Several regional forest and flood authorities buy together by open tender. Their district crews inspect dykes, storm damage and fire breaks from forest tracks, where nothing can land on a run. They need a small electric tail-sitter drone. It takes off and lands standing on its tail, cruises on its wing and looks down with a day camera.

They will order 200 a year. One person carries the aircraft in an estate car, rigs it on site and must be able to cut its drives by hand, without relying on software. Motors, servos and electronics must be replaceable from more than one supplier, as spares are tendered again.

It must take the crews' lithium polymer packs: 11.1 V, 6,000 mAh, 90 A, 155 × 48 × 30 mm, 390 g, with an XT90 plug. Their cameras have M3 holes on a square of 34 to 45 mm.

| Need | Target or limit |
|---|---|
| Mass with battery, without payload | 2.0 kg at most |
| Payload | 0.3 kg |
| Span; length | 1.9 m; 0.8 m at most |
| Longest item when packed | 1.4 m |
| Level cruise without payload, hover or reserve | 0.8 h on one pack, at 80 W |
| Cruise speed | 60 km/h or more |
| Static thrust, loaded | 1.5 times the weight or more |
| Pull-up or gust, loaded | 3 g |
| Touchdown | up to 0.5 m/s |
| Standing unheld, still air | on slopes up to 5° |
| Hand cut-off | 300 mm or more from the propellers |
| Rigging | one person, one screwdriver, 10 minutes |
| Weather | light rain, −10 to 35 °C |
| Storage of the airframe | up to 60 °C in a closed car |
| Price without ground station | 5,000 dollars |

---

## What hover and cruise each ask

Hover sets the drives and cruise sets the wing. The airframe comes out heavier than the brief allows (see the check), so I size everything for 2.58 kg loaded, or 25.3 N, still without wire and glue. Each of two propellers then carries 12.7 N in hover. A 3 g pull-up makes 76 N of lift.

Positions below are x from the middle, y aft and z up from the wing's chord plane.

## Two propellers, and no tail

| Question | Chosen | Rejected, and why |
|---|---|---|
| Hover control | two fixed propellers, with elevons in their wash | four propellers steer by thrust alone, but need arms off the wing's plane that drag through the whole cruise, and two more controllers |
| Cruise stability | flying wing with tip and ventral fins | a tailplane one chord (0.4 m) behind the wing would make the aircraft about 1.1 m long, against 0.8 m |
| Stance | pod's tail and two ventral fins | longer tip fins stand wider, but send every landing through the lightest wing sections |
| Wing skin | sintered PA12 | foamed PLA weighs half, but softens just below the 60 °C of a parked car |

A span of 1.7 m gives about 0.58 m² of wing. At 60 km/h the lift coefficient is 25.3 / (0.58 × 167 Pa) = 0.26, far from the stall.

## Drives

The propellers are 343 mm across, at x = ±305, which leaves about 45 mm to the pod. A large disc saves hover power: ideally 95 W each, against 131 W for a 250 mm disc. The pitch of 165 mm at 122 turns a second gives 73 km/h before slip.

The motors turn opposite ways, so their torques cancel. The left one has left-hand threads, so that drag tightens both nuts. At the 40 A limit each gives 0.0112 × 40 = 0.45 N m and an estimated 21 N. The two draw about 83 A with the electronics, close to the pack's 90 A.

The motor's four screws clamp the nacelle's 2 mm front wall against a 1.5 mm aluminium plate, so no glue holds the motor to the nacelle. The nacelle grips the leading edge on silicone, with two M3 screws from below.

## Elevons

The elevon's chord is 130 mm at the root and 82 mm at the tip. At full thrust the wash presses with 21 N / 0.0924 m² = 227 Pa. At 30° the hinge moment is roughly 227 × 0.343 × 0.117 × sin 30° × 0.058 = 0.26 N m. At 73 km/h the whole elevon at full travel needs more: 250 × 0.068 × sin 30° × 0.054 = 0.46 N m. The servo stalls at 0.55 N m; an 18 mm arm on a 25.3 mm horn makes that 0.77 N m.

The hinge is a 2 mm carbon rod through five wing knuckles. Only one knuckle locates the elevon endways, so errors in the others' spacing can't jam it.

## Spars that come out for the car

One 10/9 mm carbon tube, 1,220 mm long, fits the 1.4 m limit without a joint. At 3 g each panel lifts about 32 N, 0.36 m from its root: 11.5 N m on a section modulus of 33.8 mm³ is 340 MPa, against some 600 MPa for wrapped tube. This ignores help from the skins and the wing's own weight. A 6/5 mm rear tube holds the wing's angle.

Both tubes are unglued, with 3 mm free at each end. From 20 to −10 °C the nylon shortens by 110 × 10⁻⁶ × 1,226 × 30 = 4 mm, out of the 6 mm available.

Each wing slides on until its motor and servo plugs mate, and one nylon M4 bolt locks it.

## Standing on the tail

Nose up, the aircraft rests on the transom and on two feet 263 mm apart. A touchdown at 0.5 m/s brings 2.58 × 0.5² / 2 = 0.32 J. Bare nylon hardly gives way to take that up, and the aircraft could topple, so all three stand on 5 mm of silicone sponge. It is firmer under the feet, which press on only about 5 × 7 mm each.

The aircraft leans 4° toward its belly, and the elevons clear the ground by about 20 mm. I estimate the centre of gravity 360 mm up and 46 mm inside the transom's edge, so it tips at atan(46/360) = 7°. The pod's root ribs have full webs, because they take the feet's landing load to the spars.

## Pieces and processes at 200 a year

There are 37 different nylon pieces, and each would need a mould of its own. Printing needs none, and it makes the wing roots and elevons as closed shells with ribs inside, which no core could leave. The three long pod skins are the exception: large, plain and dear to print, so they are formed over simple tools.

| Pieces | Material | Process | What it asks of the shape |
|---|---|---|---|
| Pod back, belly, hatch | ASA, 0.4 mm | vacuum forming, routing | back and belly widest at the chord plane, to leave the tool |
| Nose, pod front, frame, ventral fins, battery tray | PA12 | powder printing | ways out for powder |
| Wing sections, elevons, tip fins, nacelles | PA12, mostly 0.7 to 0.8 mm | powder printing | sections joined by pegs and glue |
| Servo holders, horns | PETG | filament printing | load along the layers where possible |
| Motor plates | aluminium 5052-H32 | laser | flat |
| Deck, camera tray | plywood, 2 mm | laser, varnish | flat |
| Camera pane | acrylic | laser | flat |
| Pushrods | stainless steel 304 | threaded wire | straight |
| Power board | FR4 | circuit board | heavy copper |

The wing's root section carries the motor and all the twist, so it is a closed shell. The outer two are open below between diagonal ribs and closed by film: 36 g/m², against about 700 g/m² for 0.7 mm of nylon.

## Power, leads and the stop button

The pack feeds a power board with a fuse and a transistor switch for each 50 A speed controller. A latching button under the tail, about 390 mm behind the propellers, opens both switches without the autopilot. Separate converters feed the servos (6 V) and the electronics (5 V). Wing leads run through the ribs' windows to keyed plugs at the root.

Motors, servos, boards and connectors follow common patterns: M3 on a 19 × 25 mm cross, 20 g servos, a 30.5 mm hole square, XT and MR plugs.

## Building and servicing

1. Glue the frame into the belly, close it with the back, glue on the pads, then add the pod front and nose.
2. Screw in the deck with its boards and push the spars through.
3. Join each wing's sections on the spars, lay the leads and iron on the film.
4. Hang the elevon, then fit the fin, motor, nacelle and servo.
5. Check both motors' directions before fitting propellers.

The battery tray slides in and is held by a thumb screw. Six pairs of magnets hold the hatch. The servo comes out with its lid, and a blade parts the nacelle's silicone.

## Check against the brief

The model below has neither the launch stand nor lighter wings and elevons. The stand, landings in wind, the price and the trials of the autopilot's two settings under the weak spots hold up its release, and so does the mass until it is cut or the buyer agrees.

| Target | Verdict |
|---|---|
| Mass 2.0 kg | **missed**: pod 340, wings 490, elevons 240, fins, nacelles and trays 190, carbon 45, drives 310, servos 65, pack 390, electronics 120, small parts 90 = 2,280 g, before wire and glue. Wings and elevons must be tried in foamed ASA: at about half the nylon's weight it saves some 730 / 2 = 365 g, but it also moves the centre of gravity forward, so strength and trim must be tested. If wire and glue still take it over 2.0 kg, would the buyer accept the excess? |
| Payload 0.3 kg | to be tested; the tray's slots fit 34 to 45 mm squares |
| Crews' pack | size and plug met: the tray is 156 × 52 mm inside, for 155 × 48 mm, and the power board has an XT90. The estimated 83 A of the pack's 90 A must be measured at full thrust |
| Span, length | met: 1.70 m of 1.9 m, 0.72 m of 0.8 m |
| Packed length | met: 1.22 m of 1.4 m |
| 0.8 h at 80 W | to be tested; 66.6 Wh / 80 W = 0.83 h empties the pack. With hover and a reserve, expect about half an hour |
| 60 km/h | to be tested |
| Thrust 1.5 | to be tested; 42 / 25.3 = 1.66, and the limit leaves 42 / 1.5 − 25.3 = 2.7 N for wire and glue |
| 3 g | to be tested; only the spar is worked here |
| Touchdown 0.5 m/s | to be tested; a nearly flat touchdown on hard ground may still topple it, so drops from 0.5² / (2 × 9.81) = 13 mm must settle how hard the pads are |
| 5° slope | to be tested on the soft pads, which give way a little; the estimated tipping at 7° leaves that out |
| Cut-off 300 mm | met: about 390 mm |
| Rigging | to be tested, launch stand included |
| Rain, −10 to 35 °C | to be tested; the hatch laps its rim, by only 2 mm at the nail notch, and has no gasket |
| 60 °C storage | to be tested; of the printed and formed plastics PETG softens first, near 80 °C, but the glues must stand it too |
| Several suppliers | to be tested; motors, servos and autopilot follow the common patterns above, but another make of motor must also bring its leads out through its foot; the power board is our own design, which any board maker can build |
| Price | not costed; the formed pod skins and two fixed drives serve it, but the 37 nylon pieces above all must be priced against the 5,000 dollars before release |

Weak spots:

- Standing, it can blow over in about 3 m/s of wind, and a hand that steadies it comes near the propellers. A safe start in more wind is missed: a weighted launch stand must hold it, stop button free, until it lifts off, and the stand's ballast and a grip that lets go straight upward have still to be worked out. The stand doesn't help a landing: in such wind the aircraft can fall over once it is down. That stays open until a wider stance, or wings and pod that bear the fall, are worked out.
- At touchdown the autopilot stops the propellers, so that nobody catches the aircraft while they turn. It does so when a landing's descent ends in a jolt or, after a touchdown too gentle for that, when the aircraft no longer sinks although the thrust is lowered. The drops must show how strong a jolt to set, and gentle landings with nobody near must try the rest.
- The elevons, filmed bays and pod crown don't bear a firm grip. It is carried by the wing roots.
- The root rib under long full thrust is the least certain piece. A static run-up must settle it.
- Supply voltage at full current also needs measuring.
- Lying level, the propellers sweep below the belly, so the motors are only started nose up. On a slope it stands up to 4 + 5 = 9° from upright, so the autopilot refuses to arm them beyond 15°. This must be tried with the propellers off.

design.py (build123d, millimetres) builds the pieces and their assembly, and ends with product, the parts list, where each made piece names the folder of its shop programs. Its other words: bodies: what moves as one, the first standing still; joins: how the copies of a body hold; joints: a tree, each at 0 in the pose drawn; loose: taken away before the rest moves; loops: pins that close a linkage; cables: drawn only; order: each copy with the way it comes from, and how far; show: about six seconds of the product at work; in_place: wound, tied or threaded where it sits; yearly: how many are made in a year; spec: the ratings, loads, sizes and flows of such a product; drives: what moves each axis; tools: tool points with their payload; balances: it walks, flies, swims or balances. Part 1 of 3:

FILE: design.py
"""Printed twin-motor tail-sitter flying wing. The nose points to -y, the left wing to +x; airframe pieces have z = 0 in the chord plane."""

import math
from bisect import bisect
from functools import cache
from itertools import accumulate, groupby

from build123d import *


SPAN, LENGTH = 1700, 722
WALL = 0.7
SHEET = 0.4  # the pod's back, belly and hatch are longer than the printer's chamber, and are vacuum-formed in ASA
FLANGE = 0.75  # end ribs and joint flanges
GLUE = 0.1  # bond line
PLAY = 0.3  # a printed bore is so much wider than its rod
LEAD_IN = 0.4
TWIST = 1.1  # a twisted wall is drawn so much thicker at its sections, as it thins between them
SIDES = (1, -1)  # left, right
FAR = 1000  # beyond every piece

# Wing
ROOT, OUTER_SEAM, TIP = 135, 573, 778
TIP_Y, TIP_TOE = 215, 6  # the tip's seam passes TIP here, and runs inward toward the rear
ROOT_LEAD, LEAD_SWEEP, LEAD_CURVE = -7, 14, 88  # the leading edge falls back along a parabola
ROOT_TRAIL, TIP_TRAIL = 425, 355
THICKNESS, CAMBER, REFLEX = 0.1, 0.01, 0.68  # of the chord; the camber line crosses the chord at the hinge
TRAIL_THICK = 1.2
FOIL_STEPS = (0.04, 0.09, 0.16, 0.26, 0.4, 0.55, 0.7, 0.85, 1)  # square roots of the chord's fractions
NODE_Y, BAY_X, BAY_Y = 96, 55.6, 43  # a crossing of the diagonal ribs at the root, and the steps to the next
WING_SEAMS = (ROOT, ROOT + 4 * BAY_X, OUTER_SEAM, TIP)  # the seam beside the nacelle lets the sections fit the printer
TIP_PLANE = Plane((TIP, TIP_Y, 0), x_dir=(0, 0, 1), z_dir=Vector(1, 0, 0).rotate(Axis.Z, TIP_TOE))
SEAM_PLANES = [*(Plane.YZ.offset(x) for x in WING_SEAMS[:-1]), TIP_PLANE]
RIDGE_H, RIDGE_SLOPE = 0.5, 0.23  # the low bead where a rib marks the upper skin

# The root section, which carries the motor and the whole wing's twist, is a closed shell.
# PA12 weighs twice as much as foamed PLA, so further out the lower skin is open between the ribs, and covering film closes it
OPEN_SECTIONS = {1: "middle", 2: "tip"}
FILM, FILM_LAP, RIB_LAND = 0.03, 3.5, 4  # the film's thickness and its lap round the edges; the strip of skin under each rib
LEAD_LAND, HINGE_LAND, SEAM_LAND = 11, 15.5, 4  # skin that stays behind the leading edge, ahead of the hinge and beside a seam

# Elevons
HINGE_ROOT, HINGE_TIP = 290, 273
HINGE_GAP, SHROUD = 0.8, 6  # round the elevon's nose; the wing's skin ends so far ahead of the hinge
END_GAP, ELEVON_SHORT = 2, 5  # at its ends; its root corner stays so far ahead of the root chord's end
ELEVON_SEAM, ELEVON_SLANT = 362, 29  # along the hinge from the root; degrees from the chord
ELEVON_TRAVEL = 30

# Fins: leading point, trailing point, thickness, lean of the section from upright
FIN_KNEE = ((798, 106, 1), (808, 377, -6), 15, 35)
FIN_TOP = ((SPAN / 2 - 4, 278, 130), (SPAN / 2 - 2, 376, 129), 7, 80)
FIN_SEAM, FIN_SEAM_LEAN, FIN_CANT = 280, 4, 24
FIN_SPLIT = Plane((TIP, FIN_SEAM, 0), x_dir=(1, 0, 0), z_dir=Vector(0, 1, 0).rotate(Axis.X, -FIN_SEAM_LEAN))

# Pod: y, half width, back, belly, height of the widest line, fullness of the back (2 is an ellipse)
NOSE, TAIL = -280, 437
POD_ROWS = [
    (NOSE, 0, 8, 8, 8, 2), (-260, 42, 52, -32, 8, 2), (-190, 72, 90, -68, 7, 2), (-80, 88, 105, -96, 0, 2), (60, 89, 105, -108, 0, 2),
    (200, 79, 87, -94, 0, 2.1), (290, 67, 63, -54, 0, 2.6), (350, 64, 48, -30, 0, 3), (400, 65, 38, -16, 0, 3), (421, 63, 31, -12, 0, 2.9), (TAIL, 54, 22, -9, 0, 2.8),
]
POD_SEAMS, SKIN_END = (-190, -80), TAIL - 5
# Root fairings: station on the root's section, height of the ramp at RAMP from the root, width of its blend into the pod
FAIRING_ROWS = [(0, 34, 36), (0.3, 26, 37), (0.55, 23, 38), (0.7, 26, 33), (0.78, 25, 20), (0.86, 19, 8), (0.93, 8, 8), (0.985, 0.5, 8), (1, 0.3, 8), (1.02, 0.3, 8)]
FAIRING_STEPS = (0, 0.025, 0.055, 0.09, 0.13, 0.18, 0.24, 0.31, 0.39, 0.48, 0.57, 0.65, 0.72, 0.78, 0.83, 0.875, 0.915, 0.947, 0.972, 0.99, 1.002, 1.01, 1.016)
RAMP, RAMP_FOOT, BELLY_RAMP, FAN_END = 70, 6, 0.4, 0.6  # the least fillet at the pod; the ramp keeps this share of its height under the tail; from this station the sections stand upright
FAIRING_TRAIL, FAIRING_EDGE, FAIRING_NOTCH, TRIM_R = 412, 1.3, (74, 60), 4  # its trailing edge and the thickness there; x where that edge turns aft, and where it ends; inside corners
FAIRING_RIBS, FAIRING_BEAD = 92, 0.45  # the diagonal ribs run on over the fairing to here, as formed beads
TOOL_FOOT, SIDE_SEAM = 2, 0.15  # each half runs so far past the chord plane before it is trimmed; the bond line between them
WAIST_END, SEAM_BEAD = -225, 1.4  # the seam along the pod runs on as a bead over the nose and the nacelle
SILL, LIP, HATCH_PROUD = 46, 4, SHEET + GLUE  # the hatch's lower edge; it laps so far over the back, which sheds the rain
HATCH_PLAN = ((81, -63, 70), (82, 125, 1000), (50, 336, 54))  # x, y and radius at the corners of its outline, seen from above

# Nacelles, motors and propellers
MOTOR_X, MOTOR_Y, MOTOR_Z = 305, -11, -4
NACELLE_W, NACELLE_H, NACELLE_CORNER, NACELLE_EDGE, NACELLE_NECK = 52, 50, 8, 3, 4  # its square nose, which runs straight to this y
NACELLE_END = 94  # here it runs out flush with the wing's skin
MOTOR_D, MOTOR_H, MOTOR_SEAT = 42, 37, 52
MOTOR_SLOT, MOTOR_SLOT_Z = (18, 1.8), 5.1  # four cooling slots in the red ring
PROP_D, PROP_PITCH, HUB_D, HUB_H = 343, 165, 20, 11
BLADE_ROWS = [(7, 12, 6), (20, 18, 5.5), (35, 28, 4.6), (52, 35, 4), (72, 36, 3.5), (95, 33, 3), (120, 27, 2.4), (146, 20, 1.8), (PROP_D / 2, 12, 1.2)]  # radius, chord, thickness
BLADE_STEEPEST = 32
NUT_D, NUT_TIP, NUT_H, STUD_D, STUD_OVER = 16, 8, 16, 6, 9  # M6 cone nut
AERIAL_AT, AERIAL_D, AERIAL_STEM, AERIAL_PATH = (-238, 22, -13.5), 10, 6, ((0, -12), (8, -60), (-13, -85))

# Two ventral fins steady it in yaw. Level, it rests on them and its belly; nose up, on them and the transom
STANCE_LEAN = 4  # toward its belly; so little that it doesn't rock over its feet as it settles from an upright landing
STEP_W, STEP_T, STEP_END = 15, 2.4, 421  # the tab on each fin makes the step at the fairing's outer corner
GROUND = Plane((0, TAIL, POD_ROWS[-1][2]), x_dir=(1, 0, 0), z_dir=Vector(0, 1, 0).rotate(Axis.X, -STANCE_LEAN))
KEEL_EDGE, KEEL_T, KEEL_FOOT = ((302, -10), (352, -24), (400, -108)), 5, 6  # y, z of the leading edge; thickness; the solid foot
KEEL_HEEL = TAIL - (GROUND.origin.Z - KEEL_EDGE[-1][1]) * math.tan(math.radians(STANCE_LEAN))  # the trailing edge rakes aft from the step to the foot's pad
KEEL_DRAINS = ((KEEL_HEEL - 4, -98), (STEP_END - 3, -8), (312, -6))
KEEL_X = ROOT - FLANGE - GLUE - KEEL_T / 2
SOLE_T, TRANSOM_PAD, FOOT_PAD = 5, (84, 28, 13), (13, 10, 7)  # soft pads: thickness; width, height and corners; width, grip along the fin and height, which leaves the drain free

# Spars, pins and wing lock
MAIN_SPAR = (NODE_Y + 0.5 * BAY_Y, 3, 10, 1220)  # y, z, diameter, length
REAR_SPAR = (NODE_Y + 2.5 * BAY_Y, 2, 6, 780)
SPAR_WALL, SLEEVE_WALL, SLEEVE_L = 0.5, 0.8, 8
SPAR_PLAY, END_PLAY = 3, 2  # at each end of a spar, as the airframe shrinks in frost and the carbon doesn't; beyond the hinge rod
WEB = 1.2  # ties a boss or tongue to the skins
RIB_RIM, RIB_FOOT, RIB_POST = 1.6, 3, 1.9  # what a rib's window leaves above, below and beside a crossing
END_WINDOW, SPAR_POST = 37, 16  # widths in an end rib
LEAD_ROW, SERVO_ROW = NODE_Y - 1.5 * BAY_Y, NODE_Y + 1.5 * BAY_Y  # rows of windows that carry the motor's and the servo's leads
WINDOW_ROWS = (LEAD_ROW, NODE_Y - 0.5 * BAY_Y, SERVO_ROW, NODE_Y + 3.5 * BAY_Y)
PEG_D, PEG_L, FIN_PEGS = 2.6, 2, (0.2, 0.7)  # the fin's pegs stand at these shares of its seam
ROOT_RIB_END, LAP = 368, 6  # the formed skins are glued over so wide a flange
FIN_PINS = [(NODE_Y + k * BAY_Y, 1.5) for k in (1, 3)]  # y, z
PIN_D, JOINER_L, JOINER_AFT = 3, 60, 40
LOCK_X, LOCK_Y, TONGUE_L, TONGUE_W, TONGUE_H, LOCK_FLOOR = ROOT + 11, NODE_Y + 2 * BAY_Y, 17, 10, 8, 3

# Keyed plugs in the root ribs, which mate as the wing slides home: y, section, the plug's body and nose
MOTOR_PLUG, SERVO_PLUG = (LEAD_ROW, (20.5, 8.2), 9, 7), (SERVO_ROW, (13.2, 5.2), 7, 5)  # MR60, MR30
MR60_PITCH, ROOT_PLUG_Z, SEAT_L = 6, 2, 6
COAX_AT, COAX_D, COAX_NOSE_D, COAX_L, COAX_NOSE = Vector(ROOT, LEAD_ROW + 17, ROOT_PLUG_Z), 5, 3.6, 9, 4  # MCX, in the right wing only

# Hinge, servo and linkage, measured along the hinge from the root and aft of it
HINGE = Plane((ROOT, HINGE_ROOT, 0), x_dir=(TIP - ROOT, HINGE_TIP - HINGE_ROOT, 0), z_dir=(0, 0, 1))
HINGE_L, HINGE_ROD, ROD_GRIP = TIP - ROOT, 2, 8  # the rod's end stands out of the wing's root, into a socket in the pod
ROD_L = HINGE_L - 3  # its outer end stays clear of the fin in frost
KNUCKLES, KNUCKLE_W, KNUCKLE_R, KNUCKLE_FLARE = (17, 178, 326, 440, 620), 4, 2.6, 0.7
KNUCKLE_PLAY, KNUCKLE_SIGHT, THRUST_KNUCKLE = 1.3, 13, KNUCKLES[3]  # on each side; the rod shows here as it is threaded; only this knuckle locates the elevon
HINGE_BORE, RIB_PASS = 2.05, 7  # reamed; the ribs stay clear of the rod
CHEEK_D, CHEEK_L, FUNNEL_D, FUNNEL_L = 7.6, 3, 6, 3  # the elevon's bearing on each side of a knuckle; a funnel leads the rod in
KEEPER_D, KEEPER_L, SET_SCREW = 6, 4, 2
ELEVON_RIB_STEP = 2 * BAY_X
SERVO_ALONG, SERVO_AFT, SERVO_FLOOR = 268, -122, -13.8
SERVO_L, SERVO_W, SERVO_UP, SERVO_DOWN, SERVO_OFFSET = 29, 13, 7, 20, 7.5  # case above and below the ears; output from the middle
EAR_SPAN, EAR_PITCH, EAR_T = 40, 35, 2
ARM_AT, ARM_T, ARM_R, HORN_T = 12.5, 2, 18, 2.4
HOLDER_X, HOLDER_W, HOLDER_T = (-25, 21), 60, 1.6
HOLDER_SCREWS = [(x, y) for x in (-20, 16) for y in (-26, 26)]
ARM_SLOT = (46, 3.6)  # with room for trim
SERVO_Z = SERVO_FLOOR + SERVO_W / 2
HORN_R, HORN_ALONG, HORN_TAB = ARM_R - SERVO_Z, SERVO_ALONG + ARM_AT + HORN_T / 2, (6, 26)
BALL_D, BALL_UP, BALL_STUD, BALL_THREAD = 4.8, 4, 2, 5.5  # M2 ball link: the ball's centre stands BALL_UP off the lever
LINK_EYE, LINK_T, LINK_D, LINK_L, LINK_THREAD, LINK_ENGAGED = 7, 3.2, 4.2, 17, 12, 9
LINKAGE_L = -SERVO_AFT - SERVO_OFFSET
PUSHROD_D, PUSHROD_L = 2, LINKAGE_L - 2 * (LINK_L - LINK_ENGAGED)
HOLDER = HINGE.location * Pos(SERVO_ALONG, SERVO_AFT, SERVO_FLOOR)
JOINER_ALONG = ELEVON_SEAM - JOINER_AFT * math.tan(math.radians(ELEVON_SLANT))

# Motor mount and the motor's inside
NACELLE_WALL, NACELLE_FRONT, PLATE_T, PLATE_SIZE, NACELLE_VENT = 0.8, 2, 1.5, (36, 33), (8, 30, 16)  # the vent's y, width and length
NACELLE_JAWS, MOTOR_SCREW_L = (64, 82), 8  # the upper and the lower jaw are solid from here
MOTOR_HOLES = [(12.5, 0), (-12.5, 0), (0, 9.5), (0, -9.5)]  # M3 on the 19 x 25 cross
MOTOR_FOOT, MOTOR_RING, MOTOR_VENTS, MOTOR_VENT_D = 4, 8, 13.5, 8
STATOR_D, STATOR_H, STATOR_Z, TUBE_D, TUBE_H, SHAFT_D = 35, 15, 19, 14, 30, 5
BEARING_D, BEARING_W = 11, 5  # 685
PLATE_VENT_D, CLIP_HOLE = 10, 9  # takes a bush as wide inside as the motor's vent; clears the clip on the shaft
LEAD_VENT = Vector(MOTOR_X, MOTOR_Y, MOTOR_Z) + Vector(-1, 0, 1).normalized() * MOTOR_VENTS
BULLET_D, BULLET_L = 5, 20  # 3.5 mm bullets in their sleeves pass a vent one at a time
LEAD_ENTRY, LEAD_HOLE = Vector(MOTOR_X - 11, 10, 1), 13  # passes the three bullets together
NACELLE_SCREWS = [Vector(MOTOR_X + k * 16, 65, z) for k, z in ((-1, -14.6), (1, -14))]  # pads under the wing
NACELLE_GAP, NACELLE_FLOOR, WASHER_D, WASHER_T = 0.2, 2, 7, 0.5  # the silicone bed round the wing; under the screws' washers
NACELLE_SUNK = 1.2  # its seat in the wing's skin

# Inside the pod
FRAME_DEPTH, FORMER_T, FORMER_HALF = 5.6, 1.2, 92
FORMERS = (45, 142, 215, 300)  # under the plugs, the autopilot and the deck's rear; ahead of the ventral fins
TAIL_HOLES = ((76, 3, 22), (98, 1, 16), (116, 0, 12))  # x, z, diameter
RING_FLANGE, WAIST_FLANGE, PEG_IN = 6.2, 3.5, 3.7
STRIP_T, STRIP_H = 2, 3
HATCH_MAGNETS, MAGNET_D, MAGNET_H, MAGNET_SUNK, MAGNET_Z, SILL_BOSS = (*FORMERS[:2], FORMERS[3]), 6, 3, 0.2, SILL - 6, 8.6
NAIL_R, NAIL_DEEP = 20, 2  # a fingernail lifts the hatch at this notch in its rear edge
PLY = 2
BATTERY_L, BATTERY_W, BATTERY_H, BATTERY_AFT, BATTERY_Z = 155, 48, 30, -85, -10
BATTERY_Y = BATTERY_AFT - BATTERY_L / 2
STRAPS, STRAP_W, STRAP_T = (-165, -112), 16, 1
TRAY_T, TRAY_END, TRAY_WALL, TRAY_LIP = 1.2, 2.4, 12, 8  # floor; the end walls' thickness and height; the side lips' height
TRAY_HALF, RUNNER_W, STRAP_SLOT = BATTERY_W / 2 + 3, 4, 2
RAILS_Y, RAIL_FLOOR = (POD_SEAMS[0] + 3, BATTERY_AFT), 1.6  # the straps pass over the beams between the rails
THUMB_AT = Vector(0, BATTERY_AFT, BATTERY_Z - 8)
BEAM_W, BEAM_H, BEAM_TOP, BRACE_D = 9, 9, 1, 3  # the battery's tee beams
DECK_BEAMS = dict(zip(FORMERS, (33, 28, 33)))  # x of the screws
DECK_BOSS, DECK_POST, DECK_FLANGE = 7, 4, 16
CAMERA_Y, CAMERA_Z, CAMERA_TRAY, CAMERA_SCREWS, PORT_D, PORT_Z, PANE_D, PANE_T = -15, -84, (72, 62), (60, 50), 30, -100, 35, 1
CAMERA_W, LENS_D, LENS_L = 38, 14, 10  # board camera with an M12 lens
PAYLOAD_HOLES = (34, 45)  # M3 slots take a larger camera's screws on any square between these
VENTS, VENT_D, MESH_D, MESH_T = ((0, -135), (-26, 326)), 20, 26, 0.3  # x, y on the belly
STOP_AT, STOP_PAD, PAD_T, SEAT_T, PAD_PROUD = (26, 326), 17, 2.6, 3.2, 0.4  # the stop button; flat pads and seats inside and outside the skin
STOP_D, STOP_HEAD, STOP_HEAD_H, STOP_BUTTON, STOP_TRAVEL, STOP_THREAD, STOP_DEPTH, STOP_TAB = 12, 14, 1.5, 9, 1.5, 12, 18, 5  # 12 mm panel button
BELLY_HOLES = {"camera port": ((0, CAMERA_Y), PORT_D), "air outlet": (VENTS[1], VENT_D - 1), "stop button": (STOP_AT, STOP_PAD + 1)}
DECK_Z = -40
DECK_OUTLINE = [(42, 33), (57, 62), (57, 122), (41, 150), (39, 219), (18, 227), (16, 258)]
DECK_WINDOWS = [(80, 54, 56), (142, 20, 20), (211, 50, 16), (242, 14, 16)]  # y, width, length
DECK_SCREWS = [(side * x, y) for y, x in DECK_BEAMS.items() for side in SIDES]
BOARD_Y, BOARD_W, BOARD_L, BOARD_T, BOARD_CORNER, BOARD_HOLES, SPACER_H = 76, 58, 84, 1.6, 3, (49, 75), 4
BATTERY_SOCKET, POWER_SOCKETS = (0, -35.5, 0), [(22, -2, -90), (-22, -2, -90)]  # x, y, turn: XT90; XT60 for the left and right speed controller
XT90, XT60 = (11, (21, 10.3), 5.8, 20, 10), (7.2, (15.6, 8.2), 4.4, 16, 8)  # pitch, section, pin, the socket's height, the plug's grip
BOARD_SOCKETS = [(BATTERY_SOCKET, XT90), *((at, XT60) for at in POWER_SOCKETS)]
PLUG_GRIP = 0.015  # a plug's body is so much larger than its socket, on each side
SERVO_HEADERS, PILOT_HEADER, STOP_HEADER = [(14, 37.5), (-14, 37.5)], (0, 37.5), (0, 1)
PILOT_Y, PILOT_W, PILOT_HOLES = FORMERS[1], 38, 30.5  # M3 on the 30.5 square
DAMPER_NECK, DAMPER_TOP = 4.4, 1.4
PILOT_SOCKET_H = 4.5
ESC_X, ESC_Y, ESC_SIZE = 44, 94, (24, 48, 8)
RADIO_AT, RADIO_SIZE = (-27, 182), (20, 30, 6)
RECEIVER_AT, RECEIVER_SIZE = (27, 182), (13, 22, 4)
GPS_AT, GPS_SIZE = (0, 242), (28, 28, 5)
VIDEO_AT, VIDEO_SIZE, VIDEO_AERIAL = (2, 182), (28, 28, 6), (4, 55)
PILOT_HOLE, TAPPING_CLEAR, M3_CLEAR, PRINTED_M3 = 1.7, 2.5, 3.4, 3.6  # for 2.2 tapping screws; M3 to ISO 273 medium and coarse

HEIGHT = 108  # of the chord plane above the belly, in level flight


def grid(width, length, at=(0, 0)):
    return [(at[0] + i * width / 2, at[1] + j * length / 2) for i in (1, -1) for j in (1, -1)]


POWER_SCREWS, PILOT_SCREWS = grid(*BOARD_HOLES, (0, BOARD_Y)), grid(PILOT_HOLES, PILOT_HOLES, (0, PILOT_Y))
BOARD_SCREWS = POWER_SCREWS + PILOT_SCREWS
UP, DOWN = (Align.CENTER, Align.CENTER, Align.MIN), (Align.CENTER, Align.CENTER, Align.MAX)


# ---------------------------------------------------------------- outer bodies
def foil(t, chord, thick, camber):
    """Aft and up from the leading edge, for t from -1 (trailing edge, below) through 0 to 1 (above)."""
    u = t * t
    half = 1.45 * thick * t * (1 - u) * (1 - 0.35 * u) + TRAIL_THICK / 2 * t * u
    return Vector(0, u * chord, half + 12 * camber * u * (1 - u) * (REFLEX - u))


def foil_normal(t, *shape):
    return Vector(1, 0, 0).cross(foil(t + 1e-4, *shape) - foil(t - 1e-4, *shape)).normalized()


def ring(point, inset=0, thick=1):
    """A closed section through point(t); an inner one ends where the skins meet."""
    reach = 1 - 0.4 * max(inset, 0) / thick
    steps = [*(-t for t in FOIL_STEPS[::-1]), 0, *FOIL_STEPS]
    points = [point(t * reach) for t in steps]
    return Wire([Edge.make_spline(points, parameters=steps), Edge.make_line(points[-1], points[0])])


def wing_station(x):
    """The leading point and the section's chord, thickness and camber."""
    s = (x - ROOT) / (TIP - ROOT)
    lead = ROOT_LEAD + LEAD_SWEEP * s + LEAD_CURVE * s * s
    chord = ROOT_TRAIL + (TIP_TRAIL - ROOT_TRAIL) * s - lead
    return Vector(x, lead, 0), (chord, THICKNESS * chord, CAMBER * chord)


def wing_heights(x, y):
    """The lower and the upper skin's z."""
    lead, shape = wing_station(x)
    t = math.sqrt(max(y - lead.Y, 0) / shape[0])
    return foil(-t, *shape).Z, foil(t, *shape).Z


def wing_point(x, t, inset):
    lead, shape = wing_station(x)
    return lead + foil(t, *shape) - foil_normal(t, *shape) * inset


def wing_section(x, inset):
    return ring(lambda t: wing_point(x, t, inset), inset, wing_station(x)[1][1])


def on_seam(plane, y, z=0):
    return Vector(plane.origin.X - (y - plane.origin.Y) * plane.z_dir.Y / plane.z_dir.X, y, z)


def seam_point(plane, t, inset=0):
    """Where an upright plane cuts the wing."""
    point = plane.origin
    for _ in range(4):
        _, y, z = wing_point(point.X, t, inset)
        point = on_seam(plane, y, z)
    return point


@cache
def wing_body(inset=0):
    return Solid.make_loft([wing_section(x, inset) for x in (ROOT - 20, (ROOT + TIP) / 2, TIP + 20)])


def fin_point(k, t, inset=0):
    """On the wing's tip (k = 0), the knee (1) or the fin's top (2)."""
    if k == 0:
        return seam_point(TIP_PLANE, t)
    lead, trail, thick, lean = (FIN_KNEE, FIN_TOP)[k - 1]
    along = Vector(trail) - Vector(lead)
    _, aft, up = foil(t, along.length, thick, 0)
    return Vector(lead) + along.normalized() * (aft + 2.5 * inset * (1 - t * t)) + Vector(0, 0, up - inset * math.tanh(t * thick / WALL)).rotate(Axis.Y, -lean)


def collar_point(t, inset):
    """Where the collar's wall meets the tip's seam."""
    outward, along = fin_point(1, t) - fin_point(0, t), fin_point(0, t + 0.02) - fin_point(0, t - 0.02)
    point = fin_point(0, t) - outward.cross(along).normalized() * inset
    return point - outward * (TIP_PLANE.to_local_coords(point).Z / outward.dot(TIP_PLANE.z_dir))


def knee_point(t, inset):
    """On the mitre between the collar's wall and the blade's."""
    along = fin_point(1, t + 0.02) - fin_point(1, t - 0.02)
    collar, blade = ((fin_point(k + 1, t) - fin_point(k, t)).cross(along).normalized() for k in (0, 1))
    return fin_point(1, t) - (collar + blade) * (inset / (1 + collar.dot(blade)))


@cache
def fin_body(inset=0):
    """The wing's tip runs on as a collar to a mitred knee, and the blade rises from it."""
    inset *= TWIST
    tip = ring(lambda t: collar_point(t, inset), inset, wing_station(TIP)[1][1])
    knee = ring(lambda t: knee_point(t, inset), inset, FIN_KNEE[2])
    top = ring(lambda t: fin_point(2, t, inset), inset, FIN_TOP[2])
    return Solid.make_loft([tip, knee, top], ruled=True)


def smooth(knots, rows, at):
    """The sizes at that place, on cubic curves through the rows."""
    k = min(max(bisect(knots, at), 1), len(knots) - 1) - 1
    t, h = (at - knots[k]) / (knots[k + 1] - knots[k]), knots[k + 1] - knots[k]

    def slope(column, i):
        spans = [(knots[j + 1] - knots[j], column[j + 1] - column[j]) for j in (i - 1, i) if 0 <= j < len(knots) - 1]
        return sum(rise / run**2 for run, rise in spans) / sum(1 / run for run, _ in spans)

    return [(c[k] * (1 + 2 * t) + slope(c, k) * t * h) * (1 - t) ** 2 + (c[k + 1] * (3 - 2 * t) + slope(c, k + 1) * (t - 1) * h) * t * t for c in zip(*rows)]


@cache
def pod_row(y):
    """The pod's sizes at y, which close round at the nose."""
    along = lambda v: math.sqrt(max(v - NOSE, 0))
    return smooth([along(r[0]) for r in POD_ROWS], [r[1:] for r in POD_ROWS], along(y))


def pod_side(y, z):
    half, back, belly, mid, full = pod_row(y)
    high, power = (back - mid, full) if z > mid else (mid - belly, 2)
    return half * (1 - (abs(z - mid) / high) ** power) ** (1 / power) if abs(z - mid) < high else 0


def pod_point(y, angle, inset=0):
    """On the section at y, at that angle from the belly, and inset under the skin."""

    def on_skin(y, angle):
        half, back, belly, mid, full = pod_row(y)
        across, up = math.sin(math.radians(angle)), -math.cos(math.radians(angle))
        high, power = (back - mid, full) if up > 0 else (mid - belly, 2)
        size = (abs(across) ** power + abs(up) ** power) ** (-1 / power)
        return Vector(half * across * size, y, mid + high * up * size)

    point = on_skin(y, angle)
    around, along = on_skin(y, angle + 0.1) - on_skin(y, angle - 0.1), (on_skin(y + 1e-3, angle) - point) * 1e3
    return point - along.cross(around).normalized() * inset


@cache
def pod_ring(y, inset):
    """The flat section at y of what lies inset under the skin."""
    points = []
    for angle in range(0, 360, 20):
        station = y
        for _ in range(6):
            point = pod_point(station, angle, inset)
            station = max(station + y - point.Y, NOSE + 0.02)
        points.append(Vector(point.X, y, point.Z))
    return Wire([Edge.make_spline(points, periodic=True, parameters=list(range(19)))])


@cache
def forebody(inset=0):
    first, last = NOSE + inset, POD_SEAMS[1]
    return Solid.make_loft([pod_ring(first + (last - first) * (0.015 + 0.985 * k / 12) ** 2, inset) for k in range(14)])


def root_point(t):
    """The wing's root section; behind the hinge it thins to the fairing's trailing edge, and runs on flat."""
    lead, shape = wing_station(ROOT)
    x, y, z = lead + foil(t, *shape)
    share = min(max((y - HINGE_ROOT) / (FAIRING_TRAIL - HINGE_ROOT), 0), 1) ** 3
    return Vector(x, y, z + (math.copysign(FAIRING_EDGE / 2, t) - z) * share * (2 - share))


def root_station(y):
    return math.sqrt((y - ROOT_LEAD) / (ROOT_TRAIL - ROOT_LEAD))


def fairing_curve(t, up):
    """From the root's section (0) up the ramp and over the pod's side to the middle (1) of its back (up = 1) or belly (-1). These curves fan out round the leading edge."""
    rise, blend = smooth([r[0] for r in FAIRING_ROWS], [r[1:] for r in FAIRING_ROWS], t)
    rise = max(rise, FAIRING_ROWS[-1][1]) * (1 if up > 0 else 1 - (1 - BELLY_RAMP) * t * t)
    _, y, z = root_point(up * t)
    fan = math.pi / 2 * (1 - max(1 - t / FAN_END, 0) ** 2)
    at = lambda r: (y - r * math.cos(fan), z + up * r * math.sin(fan))
    reach, step = 0, 256
    while step > 1e-12:
        reach, step = reach + step * (pod_side(*at(reach + step)) > 0), step / 2

    def point(s):
        r = reach * math.sin(s * math.pi / 2) ** 2
        ramp = ROOT - RAMP * math.sqrt(r / rise) - RAMP * (r / reach) ** 4
        side = pod_side(*at(r)) + RAMP_FOOT * max(1 - math.sqrt(r / RAMP_FOOT), 0) ** 2
        return (max(ramp, side) + max(blend - abs(ramp - side), 0) ** 3 / (6 * blend**2)) * (s < 1), *at(r)

    return point


@cache
def fairing_line(t, up, count=20, fine=240):
    """Points of that curve, closer where it bends, each with the skin's outward normal."""
    curve, beside = fairing_curve(t, up), fairing_curve(t + 1e-4, up)
    shares = [math.sin(k / fine * math.pi / 2) ** 2 for k in range(fine + 1)]
    flat = [complex(p[0], math.dist(p[1:], curve(0)[1:])) for p in map(curve, shares)]
    chords = [b - a for a, b in zip(flat, flat[1:])]
    gaps = [1 / (abs((b / a).imag) / abs(b / a) / abs(a + b) * 5 + 0.04) for a, b in zip(chords, [*chords[1:], chords[-1]])]
    for order in (range(fine), range(fine - 1, -1, -1)):
        for i, j in zip(order, order[1:]):
            gaps[j] = max(min(gaps[j], gaps[i] + 0.35 * abs(chords[j])), 1.5)
    run = [0, *accumulate(abs(chord) / gap for chord, gap in zip(chords, gaps))]
    line = []
    for k in range(count + 1):
        i = min(bisect(run, run[-1] * k / count), fine) - 1
        s = round(shares[i] + (shares[i + 1] - shares[i]) * (run[-1] * k / count - run[i]) / (run[i + 1] - run[i]), 9)
        inward = Vector(curve(s + 1e-5)) - Vector(curve(s)) if 0 < k < count else Vector(-1, 0, 0)
        out = (Vector(beside(s)) - Vector(curve(s))).normalized().cross(inward.normalized()) * up
        line.append((Vector(curve(s)), Vector(out.X, out.Y, out.Z * (t > 0)).normalized()))
    return line


def fairing_edge(t, up, inset):
    points = [point - out * inset for point, out in fairing_line(t, up)]
    if t == FAIRING_STEPS[-1]:
        points = [Vector(p.X, points[0].Y, p.Z) for p in points]
    ends = [Vector(-1.15 * abs(a.X - b.X), 0, 0) for a, b in (points[:2], points[-2:])]
    return Edge.make_spline(points, ends, parameters=list(range(len(points))), scale=False)


@cache
def afterbody(up, inset=0):
    """The left half of the pod and its root fairing as one skin, above (1) or below (-1) the chord plane."""
    skin = Shell.make_loft([Wire([fairing_edge(t, up, inset)]) for t in FAIRING_STEPS]).face()
    middle, *_, root = skin.edges().sort_by(Axis.X)
    front, *_, rear = skin.edges().sort_by(Axis.Y)
    sunk = lambda p: Vector(p.X, p.Y, -up * TOOL_FOOT)
    feet = [Pos(Z=-up * TOOL_FOOT) * front, *(Edge.make_line(sunk(edge @ 0), sunk(edge @ 1)) for edge in (root, rear, middle))]
    sides = [Face(Wire([edge, Edge.make_line(edge @ 1, foot @ 1), foot, Edge.make_line(foot @ 0, edge @ 0)])) for edge, foot in zip((root, rear, middle), feet[1:])]
    return Solid(Shell([skin, Face.extrude(front, (0, 0, -up * TOOL_FOOT)), *sides, Face(Wire(feet))])).fix()


@cache
def nacelle_body(inset=0):
    """Square at the motor; its last section is the wing's own."""
    sides = [MOTOR_X + side * (NACELLE_W / 2 - inset) for side in (-1, 1)]
    (low0, high0), (low1, high1) = (wing_heights(x, NACELLE_END) for x in sides)
    with BuildPart() as body:
        for y in (MOTOR_Y + inset, NACELLE_NECK):
            with BuildSketch(Plane.XZ.offset(-y)):
                with Locations((MOTOR_X, MOTOR_Z)):
                    RectangleRounded(NACELLE_W - 2 * inset, NACELLE_H - 2 * inset, NACELLE_CORNER - inset)
        with BuildSketch(Plane.XZ.offset(-NACELLE_END)) as end:
            Polygon((sides[0], low0 + inset), (sides[1], low1 + inset), (sides[1], high1 - inset), (sides[0], high0 - inset), align=None)
            fillet(end.vertices(), 0.3)
        loft(ruled=True)
        if not inset:
            fillet(body.faces().sort_by(Axis.Y)[0].edges(), NACELLE_EDGE)
    return body.part


def nacelle_seat(grow=0):
    """What the wing's skin gives up to the nacelle."""
    half, end = (size + NACELLE_GAP + grow for size in (NACELLE_W / 2, NACELLE_END))
    return block((MOTOR_X - half, MOTOR_X + half), (MOTOR_Y, end), (-NACELLE_H, NACELLE_H)).cut(wing_body(NACELLE_SUNK + grow))


@cache
def hatch_plan(grow=0):
    corners = [*HATCH_PLAN, *((-x, y, r) for x, y, r in HATCH_PLAN[::-1])]
    with BuildSketch() as plan:
        Polygon(*((x, y) for x, y, _ in corners), align=None)
        for x, y, radius in corners:
            fillet(plan.vertices().sort_by_distance((x, y, 0))[0], radius)
        if grow:
            offset(amount=grow)
    return plan.face()


def hatch_zone(grow=0):
    return Solid.extrude(Pos(Z=SILL / 2) * hatch_plan(grow), (0, 0, HEIGHT))


def block(x=(-FAR, FAR), y=(-FAR, FAR), z=(-FAR, FAR)):
    return Solid.make_box(x[1] - x[0], y[1] - y[0], z[1] - z[0], Plane((x[0], y[0], z[0])))


def rod(d, start, end):
    along = Vector(end) - Vector(start)
    return Solid.make_cylinder(d / 2, along.length, Plane(origin=start, z_dir=along))


def blade_body():
    """Along +x, with its leading edge toward +y and +z: a right-hand tractor blade."""
    sections = []
    for radius, chord, thick in BLADE_ROWS:
        angle = min(math.degrees(math.atan(PROP_PITCH / (2 * math.pi * radius))), BLADE_STEEPEST)
        sections.append(ring(lambda t: (foil(t, chord, thick, 0.03 * chord).rotate(Axis.Z, 180) + Vector(radius, 0.5 * chord, 0)).rotate(Axis.X, angle)))
    return Solid.make_loft(sections)


def nose_radius(along):
    """The elevon's nose is as thick as the wing at the hinge."""
    root, tip = (wing_heights(x, y) for x, y in ((ROOT, HINGE_ROOT), (TIP, HINGE_TIP)))
    return ((root[1] - root[0]) * (1 - along / HINGE_L) + (tip[1] - tip[0]) * along / HINGE_L) / 2


def elevon_chord(along):
    return (ROOT_TRAIL - ELEVON_SHORT - HINGE_ROOT) * (1 - along / HINGE_L) + (TIP_TRAIL - HINGE_TIP) * along / HINGE_L


@cache
def elevon_body(inset=0):
    """A wedge with a round nose about the hinge."""
    with BuildPart() as body:
        for along in (-10, HINGE_L + 10):
            chord = elevon_chord(along)
            r, edge = nose_radius(along), TRAIL_THICK / 2
            slope = math.asin((r - edge) / chord)
            r, chord, edge = r - inset, chord - inset / 2 / math.sin(slope), edge - inset / 2
            aft, up = r * math.sin(slope), r * math.cos(slope)
            with BuildSketch(Plane(on_hinge(along), x_dir=HINGE.y_dir, z_dir=HINGE.x_dir)):
                with BuildLine():
                    ThreePointArc((aft, up), (-r, 0), (aft, -up))
                    Polyline((aft, -up), (chord, -edge), (chord, edge), (aft, up))
                make_face()
        loft(ruled=True)
    return body.part


def cove(grow=0):
    """What the wing leaves free for the elevon."""
    ends = (-10, HINGE_L + 10)
    hollow = Solid.make_cone(*(nose_radius(a) + HINGE_GAP + grow for a in ends), ends[1] - ends[0], Plane(on_hinge(ends[0]), x_dir=HINGE.y_dir, z_dir=HINGE.x_dir))
    return [hollow, HINGE * block(y=(-SHROUD - 3 * grow, FAR))]


def on_hinge(along, aft=0, z=0):
    return HINGE.from_local_coords((along, aft, z))


def bore(d, mouth, end):
    """A printed bore for a rod of diameter d, with a lead-in at its mouth."""
    r, way = (d + PLAY) / 2, (Vector(end) - Vector(mouth)).normalized()
    return rod(2 * r, mouth, end).fuse(Solid.make_cone(r + LEAD_IN, r - LEAD_IN, 2 * LEAD_IN, Plane(origin=mouth, z_dir=way)))


def funnel(d, mouth, throat):
    """Leads the hinge rod into a reamed bore."""
    return Solid.make_cone(d / 2, HINGE_ROD / 2 - 0.1, throat - mouth, Plane(on_hinge(mouth), x_dir=HINGE.y_dir, z_dir=HINGE.x_dir))


def slab(plane, corners, thickness):
    """A flat outline, half of its thickness on each side of the plane."""
    with BuildPart() as plate:
        with BuildSketch(plane):
            Polygon(*corners, align=None)
        extrude(amount=thickness / 2, both=True)
    return plate.part


def peg(at, way):
    with BuildPart() as pin:
        with Locations(Plane(origin=at, z_dir=way)):
            Cylinder(PEG_D / 2, PEG_L, align=UP)
        chamfer(pin.edges().sort_by(Axis(at, way))[-1], LEAD_IN)
    return pin.part


def peg_holes(first, second, way):
    """The first peg locates; the second lies in a slot."""
    depth, wide = PEG_L + 0.5, PEG_D + PLAY
    slot = block((-wide / 2 - PLAY, wide / 2 + PLAY), (-wide / 2, wide / 2), (-1, depth))
    return [rod(wide, first, Vector(first) + Vector(way) * depth), Plane(second, x_dir=Vector(second) - Vector(first), z_dir=way) * slot]


def ridge(body, start, end, look, height=RIDGE_H, fade=0):
    """A roof-shaped bead, half sunk in the skin, that runs straight from start to end as seen along look. Its ends sink by fade."""
    sections = []
    for k in range(11):
        at, out = body.find_intersection_points(Axis(start + (end - start) * math.sin(math.radians(9 * k)) ** 2, look))[0]
        at -= out * fade * math.cos(math.radians(18 * k)) ** 4
        foot = out.cross(out.cross((end - start).cross(Vector(look)))).normalized() * (1.5 * height / RIDGE_SLOPE)
        sections.append(Wire.make_polygon([at + out * height, at + foot - out * height / 2, at - foot - out * height / 2]))
    return Solid.make_loft(sections)


def main_room(room):
    """Crannies that the ribs cut off stay solid."""
    return max(room.solids(), key=lambda s: s.volume)


def hollowed(body, room, mouth):
    """The body with that room in it, which opens by a pilot hole through the inboard end rib."""
    inside = mouth + Vector(FLANGE, 0)
    outer, inner = body.cut(rod(PILOT_HOLE, mouth - Vector(1, 0), inside)).faces(), room.faces()
    floor, wall = (faces.filter_by(Axis.X).sort_by_distance(inside)[0] for faces in (outer, inner))
    return Solid(Shell([*(outer - [floor]), *(inner - [wall]), wall.cut(floor)]))


def mirrored(piece):
    with BuildPart() as other:
        mirror(piece, about=Plane.YZ)
    return other.part


def plug_seats():
    """Collars for the plugs on both sides of the root, tied to the skins."""
    x, z = (ROOT - SEAT_L, ROOT + SEAT_L), ROOT_PLUG_Z
    collars = [block(x, (y - w / 2 - WEB, y + w / 2 + WEB), (z - h / 2 - WEB, z + h / 2 + WEB)) for y, (w, h), _, _ in (MOTOR_PLUG, SERVO_PLUG)]
    return collars + [block(x, (y - SLEEVE_WALL / 2, y + SLEEVE_WALL / 2), (-30, 30)) for y, *_ in (MOTOR_PLUG, SERVO_PLUG)]


def plug_pockets():
    pockets = []
    for y, size, body, nose in (MOTOR_PLUG, SERVO_PLUG):
        outline = Plane.YZ.offset(ROOT - body - nose - 1) * Pos(y, ROOT_PLUG_Z) * plug_outline(size, -PLAY / 2)
        pockets.append(Solid.extrude(outline.face(), (2 * body + nose + 2, 0, 0)))
    return pockets


def coax_seat(way):
    """The boss and its bore, in the wing (1) or the pod (-1)."""
    along = Vector(way, 0)
    return rod(COAX_D + 2 * WEB, COAX_AT + along * 0.3, COAX_AT + along * SEAT_L), bore(COAX_D, COAX_AT, COAX_AT + along * (COAX_L + 5))


# ---------------------------------------------------------------- wing
@cache
def diamonds(width):
    with BuildSketch() as lines:
        with Locations((ROOT - BAY_X / 2, NODE_Y - 3.2 * BAY_Y)):
            Rectangle(SPAN / 2 - ROOT, 8 * BAY_Y, align=Align.MIN)
        share = 1 - width * math.hypot(BAY_X, BAY_Y) / (2 * BAY_X * BAY_Y)
        with Locations(*[(ROOT + i * BAY_X, NODE_Y + j * BAY_Y) for i in range(-1, 14) for j in range(-4, 6) if (i + j) % 2]):
            Polygon((share * BAY_X, 0), (0, share * BAY_Y), (-share * BAY_X, 0), (0, -share * BAY_Y), align=None, mode=Mode.SUBTRACT)
    return lines.sketch


def rib_grid(width, x, y=(-20, HINGE_ROOT)):
    """Upright walls along both diagonals, within these limits."""
    with BuildPart() as walls:
        with BuildSketch(Plane.XY.offset(-45)):
            add(diamonds(width))
            with Locations((sum(x) / 2, sum(y) / 2)):
                Rectangle(x[1] - x[0], y[1] - y[0], mode=Mode.INTERSECT)
        extrude(amount=90)
    return walls.part


def rib_ridges(body, x0, x1):
    """One over each diagonal rib, from behind the leading edge or the nacelle to the hinge."""
    is_free = lambda p: wing_station(max(p.X, ROOT))[0].Y + 7 < p.Y and HINGE.to_local_coords(p).Y < 0 and (p.Y > NACELLE_END + 3 or abs(p.X - MOTOR_X) > NACELLE_W / 2 + 2)
    ridges = []
    for way, height in ((1, RIDGE_H), (-1, 0.9 * RIDGE_H)):
        for k in range(-7, 9):
            line = [Vector(x, NODE_Y + BAY_Y * (2 * k + way * (x - ROOT) / BAY_X), 100) for x in range(round(x0), round(x1))][::way]
            runs = [list(run) for free, run in groupby(line, is_free) if free]
            ridges += [ridge(body, run[0], run[-1], (0, 0, -1), height) for run in runs if len(run) > 14]
    return ridges


def window(start, end):
    """A lightening hole and cable way in the rib between two points of the plan."""
    (low0, high0), (low1, high1) = ((low + RIB_FOOT, high - RIB_RIM) for low, high in (wing_heights(p.X, p.Y) for p in (start, end)))
    along, length = (end - start).normalized(), (end - start).length
    with BuildPart() as hole:
        with BuildSketch(Plane(start, x_dir=along, z_dir=along.cross(Vector(0, 0, 1))).offset(-1)) as outline:
            Polygon((0, low0), (length, low1), (length, high1), (0, high0), align=None)
            fillet(outline.vertices(), 0.16 * min(high0 - low0, high1 - low1, length))
        extrude(amount=2)
    return hole.part


def has_room(p):
    along, aft, _ = HINGE.to_local_coords(p)
    return p.Y > wing_station(p.X)[0].Y + 5 and aft < -nose_radius(along) - 3


def rib_windows(inner, outer):
    """One window from crossing to crossing; two where the rib carries a spar."""
    windows, bay = [], math.hypot(BAY_X, BAY_Y)
    for i in range(math.ceil((TIP - ROOT) / BAY_X)):
        for j in range(-3, 5):
            rises = (i + j) % 2 == 0
            start = Vector(ROOT + i * BAY_X, NODE_Y + (j if rises else j + 1) * BAY_Y)
            way = Vector(BAY_X, BAY_Y if rises else -BAY_Y).normalized()
            spar = [s[2] + 0.5 for s in (MAIN_SPAR, REAR_SPAR) if s[0] == NODE_Y + (j + 0.5) * BAY_Y and start.X < s[3] / 2 and (s is MAIN_SPAR or i % 2 == 0)]
            for a, b in [(RIB_POST, bay / 2 - spar[0]), (bay / 2 + spar[0], bay - RIB_POST)] if spar else [(RIB_POST, bay - RIB_POST)]:
                free = [p for k in range(31) if has_room(p := start + way * (a + (b - a) * k / 30)) and on_seam(inner, p.Y).X + 3 < p.X < on_seam(outer, p.Y).X - 3]
                if free and (free[-1] - free[0]).length > 4:
                    windows.append(window(free[0], free[-1]))
    return windows


def end_windows(plane):
    """The root's rib stays full beside the spars and round the plugs."""
    wide = END_WINDOW - (2 * PIN_D if plane is TIP_PLANE else 0)
    free = [(y, wide) for y in WINDOW_ROWS if plane.origin.X > ROOT or y not in (LEAD_ROW, SERVO_ROW)]
    for y, _, _, length in (MAIN_SPAR, REAR_SPAR):
        if plane.origin.X > length / 2:
            free.append((y, wide))
        elif plane.origin.X > ROOT:
            free += [(y + way * (wide + SPAR_POST) / 4, (wide - SPAR_POST) / 2) for way in (1, -1)]
    rows = [[p for k in range(-5, 6) if has_room(p := on_seam(plane, y + width * k / 10))] for y, width in free]
    return [window(row[0], row[-1]) for row in rows if len(row) > 3]

def knuckle(along):
    reach, first = nose_radius(along) + HINGE_GAP + 2, along - KNUCKLE_W / 2
    with BuildPart() as lug:
        with BuildSketch(Plane(on_hinge(first), x_dir=HINGE.y_dir, z_dir=HINGE.x_dir)):
            Polygon((0, -2), (0, 2), (-reach, KNUCKLE_FLARE * reach), (-reach, -KNUCKLE_FLARE * reach), align=None)
            Circle(KNUCKLE_R)
        extrude(amount=KNUCKLE_W)
        add([rod(HINGE_BORE, on_hinge(first - 1), on_hinge(along + KNUCKLE_W)), funnel(HINGE_BORE + 1.5, first - 0.1, first + 0.8)], mode=Mode.SUBTRACT)
    return lug.part


def seam_pegs(k):
    """Between the ribs' crossings on the wing's seam k."""
    return [(WING_SEAMS[k], NODE_Y + j * BAY_Y, 2) for j in (1, 3)]


def underside(inner, outer, lap=0):
    """The open part of the lower skin between two seams, in plan. The skin stays round the servo and fin pins."""
    with BuildSketch() as field:
        with BuildLine():
            first, middle, last = (wing_station(x)[0] + Vector(0, LEAD_LAND - lap) for x in (ROOT, (ROOT + TIP) / 2 + 10, TIP + 20))
            Bezier(first, middle * 2 - (first + last) / 2, last)
            Polyline(last, on_hinge(HINGE_L + 20, lap - HINGE_LAND), on_hinge(0, lap - HINGE_LAND), first)
        make_face()
        Polygon(*(tuple(on_seam(plane.offset(way * (SEAM_LAND - lap)), way * y))[:2] for plane, way in ((inner, 1), (outer, -1)) for y in (TAIL, -TAIL)), align=None, mode=Mode.INTERSECT)
        islands = [(tuple(on_hinge(SERVO_ALONG + sum(HOLDER_X) / 2, SERVO_AFT))[:2], HOLDER_X[1] - HOLDER_X[0] + 2, HOLDER_W + 2)]
        islands += [((p.X, p.Y), SLEEVE_L + 2, 0) for p in fin_pin_spots() if not lap]
        for at, *size in islands:
            with Locations(at):
                RectangleRounded(*(s + 2 * (FILM_LAP + 1 - lap) for s in size), 2, mode=Mode.SUBTRACT)
    return field.sketch


def skin_windows(inner, outer):
    with BuildSketch() as bays:
        add(underside(inner, outer))
        add(diamonds(RIB_LAND), mode=Mode.SUBTRACT)
    return [Solid.extrude(Pos(Z=-5) * bay, (0, 0, -25)) for bay in bays.faces() if bay.area > 40]


def wing_shell(k, solid, holes, bosses=()):
    """Section k of the left wing: skin, diagonal ribs, end ribs, spar sleeves and knuckles. What is listed in solid stays full."""
    (x0, x1), (inner, outer) = WING_SEAMS[k : k + 2], SEAM_PLANES[k : k + 2]
    reach = (x0 - 3, on_seam(outer, NODE_Y).X + 3)
    sleeves, bores, inboard = [], [], inner * block(z=(-FAR, 0))
    for y, z, d, length in (MAIN_SPAR, REAR_SPAR):
        if (end := length / 2 + SPAR_PLAY) > x0:
            for a, b in [(x0, x0 + SLEEVE_L), (x1 - SLEEVE_L, x1) if end > x1 else (end - 2 * SLEEVE_L, end + 1)]:
                sleeves.append(rod(d + PLAY + 2 * SLEEVE_WALL, (a, y, z), (b, y, z)))
            bores.append(bore(d, (x0, y, z), (end, y, z)))
    with BuildPart() as ribs:
        add(rib_grid(WALL, reach))
        add(rib_windows(inner, outer), mode=Mode.SUBTRACT)
        add([*sleeves, *solid])
    with BuildPart() as room:
        add(wing_body(WALL))
        add([inner * block(z=(-FAR, FLANGE)), outer * block(z=(-FLANGE, FAR))], mode=Mode.SUBTRACT)
        add(cove(FLANGE), mode=Mode.SUBTRACT)  # the cove's wall closes the torsion box
        if x0 < MOTOR_X < x1:
            add(nacelle_seat(FLANGE), mode=Mode.SUBTRACT)
        add(ribs.part, mode=Mode.SUBTRACT)
    with BuildPart() as shell:
        add(wing_body())
        add(rib_ridges(wing_body(), *reach))
        add([inboard, outer * block(z=(0, FAR)), *cove()], mode=Mode.SUBTRACT)
        if x0 < MOTOR_X < x1:
            add(nacelle_seat(), mode=Mode.SUBTRACT)
        add([*bosses, *(knuckle(a).cut(inboard) for a in KNUCKLES if x0 < on_hinge(a).X < x1), *(peg(p, (1, 0, 0)) for p in seam_pegs(k + 1) if x1 < TIP)])
        add(hollowed(shell.part, main_room(room), Vector(x0, WINDOW_ROWS[1])), mode=Mode.REPLACE)
        openings = end_windows(inner) + end_windows(outer) + (skin_windows(inner, outer) if k in OPEN_SECTIONS else [])
        add([*holes, *bores, *openings, *(peg_holes(*seam_pegs(k), (1, 0, 0)) if k else [])], mode=Mode.SUBTRACT)
    return shell.part


def tongue(play=0):
    return block((ROOT - 7, ROOT + TONGUE_L + play), (LOCK_Y - TONGUE_W / 2 - play, LOCK_Y + TONGUE_W / 2 + play), (-TONGUE_H / 2, TONGUE_H / 2 + play))


@cache
def make_left_wing_root():
    under = lambda d, z: rod(d, (LOCK_X, LOCK_Y, -30), (LOCK_X, LOCK_Y, z))
    lock = [under(10.6, -TONGUE_H / 2), block((ROOT - 1, LOCK_X), (LOCK_Y - WEB, LOCK_Y + WEB), (-30, -TONGUE_H / 2))]
    mouth = LEAD_ENTRY - Vector(0, 14, 0)
    collar = rod(LEAD_HOLE + 2 * SLEEVE_WALL, mouth, LEAD_ENTRY + Vector(0, 5, 0))  # the motor's leads lie on this, not on the skin's edge
    inserts = [rod(4, p - Vector(0, 0, 1), p + Vector(0, 0, 5.5)) for p in NACELLE_SCREWS]  # M3 heat-set inserts
    holes = [tongue(PLAY), under(4.5, 0), under(8.8, -TONGUE_H / 2 - LOCK_FLOOR), *plug_pockets(), rod(LEAD_HOLE, mouth, LEAD_ENTRY + Vector(0, 6, 0)), *inserts]
    pads, posts = ([rod(d, p, p + Vector(0, 0, high)) for p in NACELLE_SCREWS] for d, high in ((7.6, 3), (8, 6.5)))
    return wing_shell(0, [*lock, collar, *plug_seats(), *posts], holes, pads)


@cache
def make_right_wing_root():
    at = Vector(AERIAL_AT)
    up = lambda z: at + Vector(0, 0, z)
    boss, coax = (s.mirror(Plane.YZ) for s in coax_seat(1))
    with BuildPart() as post:  # the aerial's seat reaches from skin to skin
        add(rod(AERIAL_D, at, up(40)))
        add(wing_body(WALL / 2).mirror(Plane.YZ), mode=Mode.INTERSECT)
        add(rod(AERIAL_D, at, up(8)))
    with BuildPart() as section:
        add(mirrored(make_left_wing_root()))
        add([post.part, boss])
        add([coax, bore(AERIAL_STEM, at, up(8)), rod(AERIAL_D - 2, up(7), up(24)), rod(6, up(13), up(13) + Vector(8, 0, 0))], mode=Mode.SUBTRACT)
    return section.part


@cache
def make_left_wing_middle():
    (x0, x1), half = HOLDER_X, HOLDER_W / 2
    frame = [block((x0 - 2, x1 + 2), (-half - 2, half + 2), (-8, 1)), *(rod(5.6, (x, y, 0), (x, y, 6.5)) for x, y in HOLDER_SCREWS)]
    recess = block((x0 - PLAY, x1 + PLAY), (-half - PLAY, half + PLAY), (-8, 0))
    well = block((x0 + 2, x1 - 2), (-EAR_SPAN / 2 - 1.5, EAR_SPAN / 2 + 1.5), (-1, SERVO_W + 1))
    pilots = [rod(PILOT_HOLE, (x, y, -1), (x, y, 7)) for x, y in HOLDER_SCREWS]
    return wing_shell(1, [HOLDER * s for s in frame], [HOLDER * s for s in (recess, well, *pilots)])  # servo pocket


@cache
def make_right_wing_middle():
    return mirrored(make_left_wing_middle())


def fin_pin_spots():
    return [on_seam(TIP_PLANE, y, z) for y, z in FIN_PINS]


def fin_pin_sleeves():
    """A web ties each sleeve to both skins."""
    half = Vector(SLEEVE_L + 1.5, 0)
    webs = [block((p.X - SLEEVE_L, p.X + SLEEVE_L), (p.Y - FLANGE / 2, p.Y + FLANGE / 2), (-20, 20)) for p in fin_pin_spots()]
    return [*webs, *(rod(PIN_D + PLAY + 2 * SLEEVE_WALL, p - half, p + half) for p in fin_pin_spots())]


def fin_pin_bores(way):
    return [bore(PIN_D, p - Vector(way * 0.25, 0), p + Vector(way * (SLEEVE_L + PLAY), 0)) for p in fin_pin_spots()]


@cache
def make_left_wing_tip():
    return wing_shell(2, fin_pin_sleeves(), fin_pin_bores(-1))


@cache
def make_right_wing_tip():
    return mirrored(make_left_wing_tip())


@cache
def wing_film(k):
    """Ironed onto its section, and trimmed with a knife."""
    below = Solid.extrude(underside(*SEAM_PLANES[k : k + 2], FILM_LAP).face(), (0, 0, -30))
    with BuildPart() as film:
        thicken((wing_body().faces().sort_by(SortBy.AREA)[-1] & below).face(), amount=FILM)
    return film.part


@cache
def make_left_middle_film():
    return wing_film(1)


@cache
def make_left_tip_film():
    return wing_film(2)


@cache
def make_right_middle_film():
    return mirrored(wing_film(1))


@cache
def make_right_tip_film():
    return mirrored(wing_film(2))


# ---------------------------------------------------------------- elevons and fins
def elevon_rib(along):
    """The slanted plane of a rib, facing the tip."""
    return Plane(on_hinge(along), x_dir=(0, 0, 1), z_dir=HINGE.x_dir.rotate(Axis.Z, ELEVON_SLANT))


def beyond_elevon(gap):
    return [block(x=(-FAR, ROOT + gap)), TIP_PLANE * block(z=(-gap, FAR))]


def knuckle_slot(along):
    """Where the elevon's nose is cut away for a knuckle and, at the root, the rod's collar."""
    if along == THRUST_KNUCKLE:
        return along - KNUCKLE_W / 2 - PLAY, along + KNUCKLE_W / 2 + PLAY
    half = KNUCKLE_W / 2 + KNUCKLE_PLAY
    return along - half - KNUCKLE_SIGHT, along + half + (KEEPER_L if along == KNUCKLES[0] else 0)


@cache
def whole_elevon():
    slots = [knuckle_slot(along) for along in KNUCKLES]
    ribs = {k: ELEVON_SEAM + k * ELEVON_RIB_STEP for k in range(-2, 3)}
    tab, swing = (HORN_T + PLAY) / 2, KEEPER_D + 2 * PLAY
    on_axis = lambda d, first, last: rod(d, on_hinge(first), on_hinge(last))
    joiner = [on_hinge(JOINER_ALONG + way * (JOINER_L / 2 + PLAY), JOINER_AFT) for way in (-1, 1)]
    corners = [END_GAP + 1, *(a + 4 - elevon_chord(a) * math.tan(math.radians(ELEVON_SLANT)) for a in ribs.values())]
    with BuildPart() as room:
        add(elevon_body(WALL))
        add(beyond_elevon(END_GAP + FLANGE), mode=Mode.SUBTRACT)
        add([elevon_rib(a) * block(z=(-WALL / 2, WALL / 2) if k else (-FLANGE, FLANGE)) for k, a in ribs.items()], mode=Mode.SUBTRACT)
        add([HINGE * block((a - 1, b + 1), (-20, 1 + FLANGE)) for a, b in slots], mode=Mode.SUBTRACT)
        add([on_axis(swing + 2 * FLANGE, a - 1, b + 1) for a, b in slots], mode=Mode.SUBTRACT)
        add([on_axis(CHEEK_D, a - CHEEK_L - FUNNEL_L, b + CHEEK_L) for a, b in slots], mode=Mode.SUBTRACT)  # cheeks that run on the rod
        add(HINGE * block((HORN_ALONG - tab - 1, HORN_ALONG + tab + 1), (HORN_TAB[0] - 1.5, HORN_TAB[1] + 1.5)), mode=Mode.SUBTRACT)
        add(rod(PIN_D + PLAY + 2 * SLEEVE_WALL, joiner[0] - HINGE.x_dir, joiner[1] + HINGE.x_dir), mode=Mode.SUBTRACT)
    with BuildPart() as elevon:
        add(elevon_body())
        add(beyond_elevon(END_GAP), mode=Mode.SUBTRACT)
        add(room.part, mode=Mode.SUBTRACT)
        add([HINGE * block(slot, (-20, 1)) for slot in slots], mode=Mode.SUBTRACT)
        add([on_axis(swing, *slot) for slot in slots], mode=Mode.SUBTRACT)
        add([on_axis(HINGE_BORE, 0, HINGE_L), rod(PIN_D + PLAY, *joiner)], mode=Mode.SUBTRACT)
        add([on_axis(RIB_PASS, a - 4, a + 4) for a in (*ribs.values(), HINGE_L - ROD_GRIP)], mode=Mode.SUBTRACT)
        add([funnel(FUNNEL_D, a - CHEEK_L - FUNNEL_L, a - CHEEK_L) for a, _ in slots[1:]] + [funnel(HINGE_BORE + 1, b, b + 0.6) for _, b in slots], mode=Mode.SUBTRACT)
        add(HINGE * block((HORN_ALONG - tab, HORN_ALONG + tab), (HORN_TAB[0] - 2 * GLUE, HORN_TAB[1] + 2 * GLUE), (-20, 2 * GLUE)), mode=Mode.SUBTRACT)
        ways_out = [elevon_rib(a) * rod(d - 1.8 * k, (0, -aft, -1), (0, -aft, 1)) for k, a in ribs.items() for d, aft in ((13, 14), (10, 33), (6, 58))]  # lightening holes
        add(ways_out + [rod(d, on_hinge(a - 6, aft), on_hinge(a + 6, aft)) for a, d, aft in ((0, 13, 14), (0, 11, 33), (HINGE_L - 10, 7, 14))], mode=Mode.SUBTRACT)
        add([rod(2.5, on_hinge(a, elevon_chord(a) - 8, -5), on_hinge(a, elevon_chord(a) - 8)) for a in corners], mode=Mode.SUBTRACT)  # each bay drains at its lowest corner
    return elevon.part


def elevon_half(z):
    with BuildPart() as half:
        add(whole_elevon())
        add(elevon_rib(ELEVON_SEAM) * block(z=z), mode=Mode.INTERSECT)
    return half.part


@cache
def make_left_inner_elevon():
    return elevon_half((-FAR, 0))


@cache
def make_left_outer_elevon():
    return elevon_half((0, FAR))


@cache
def make_right_inner_elevon():
    return mirrored(make_left_inner_elevon())


@cache
def make_right_outer_elevon():
    return mirrored(make_left_outer_elevon())
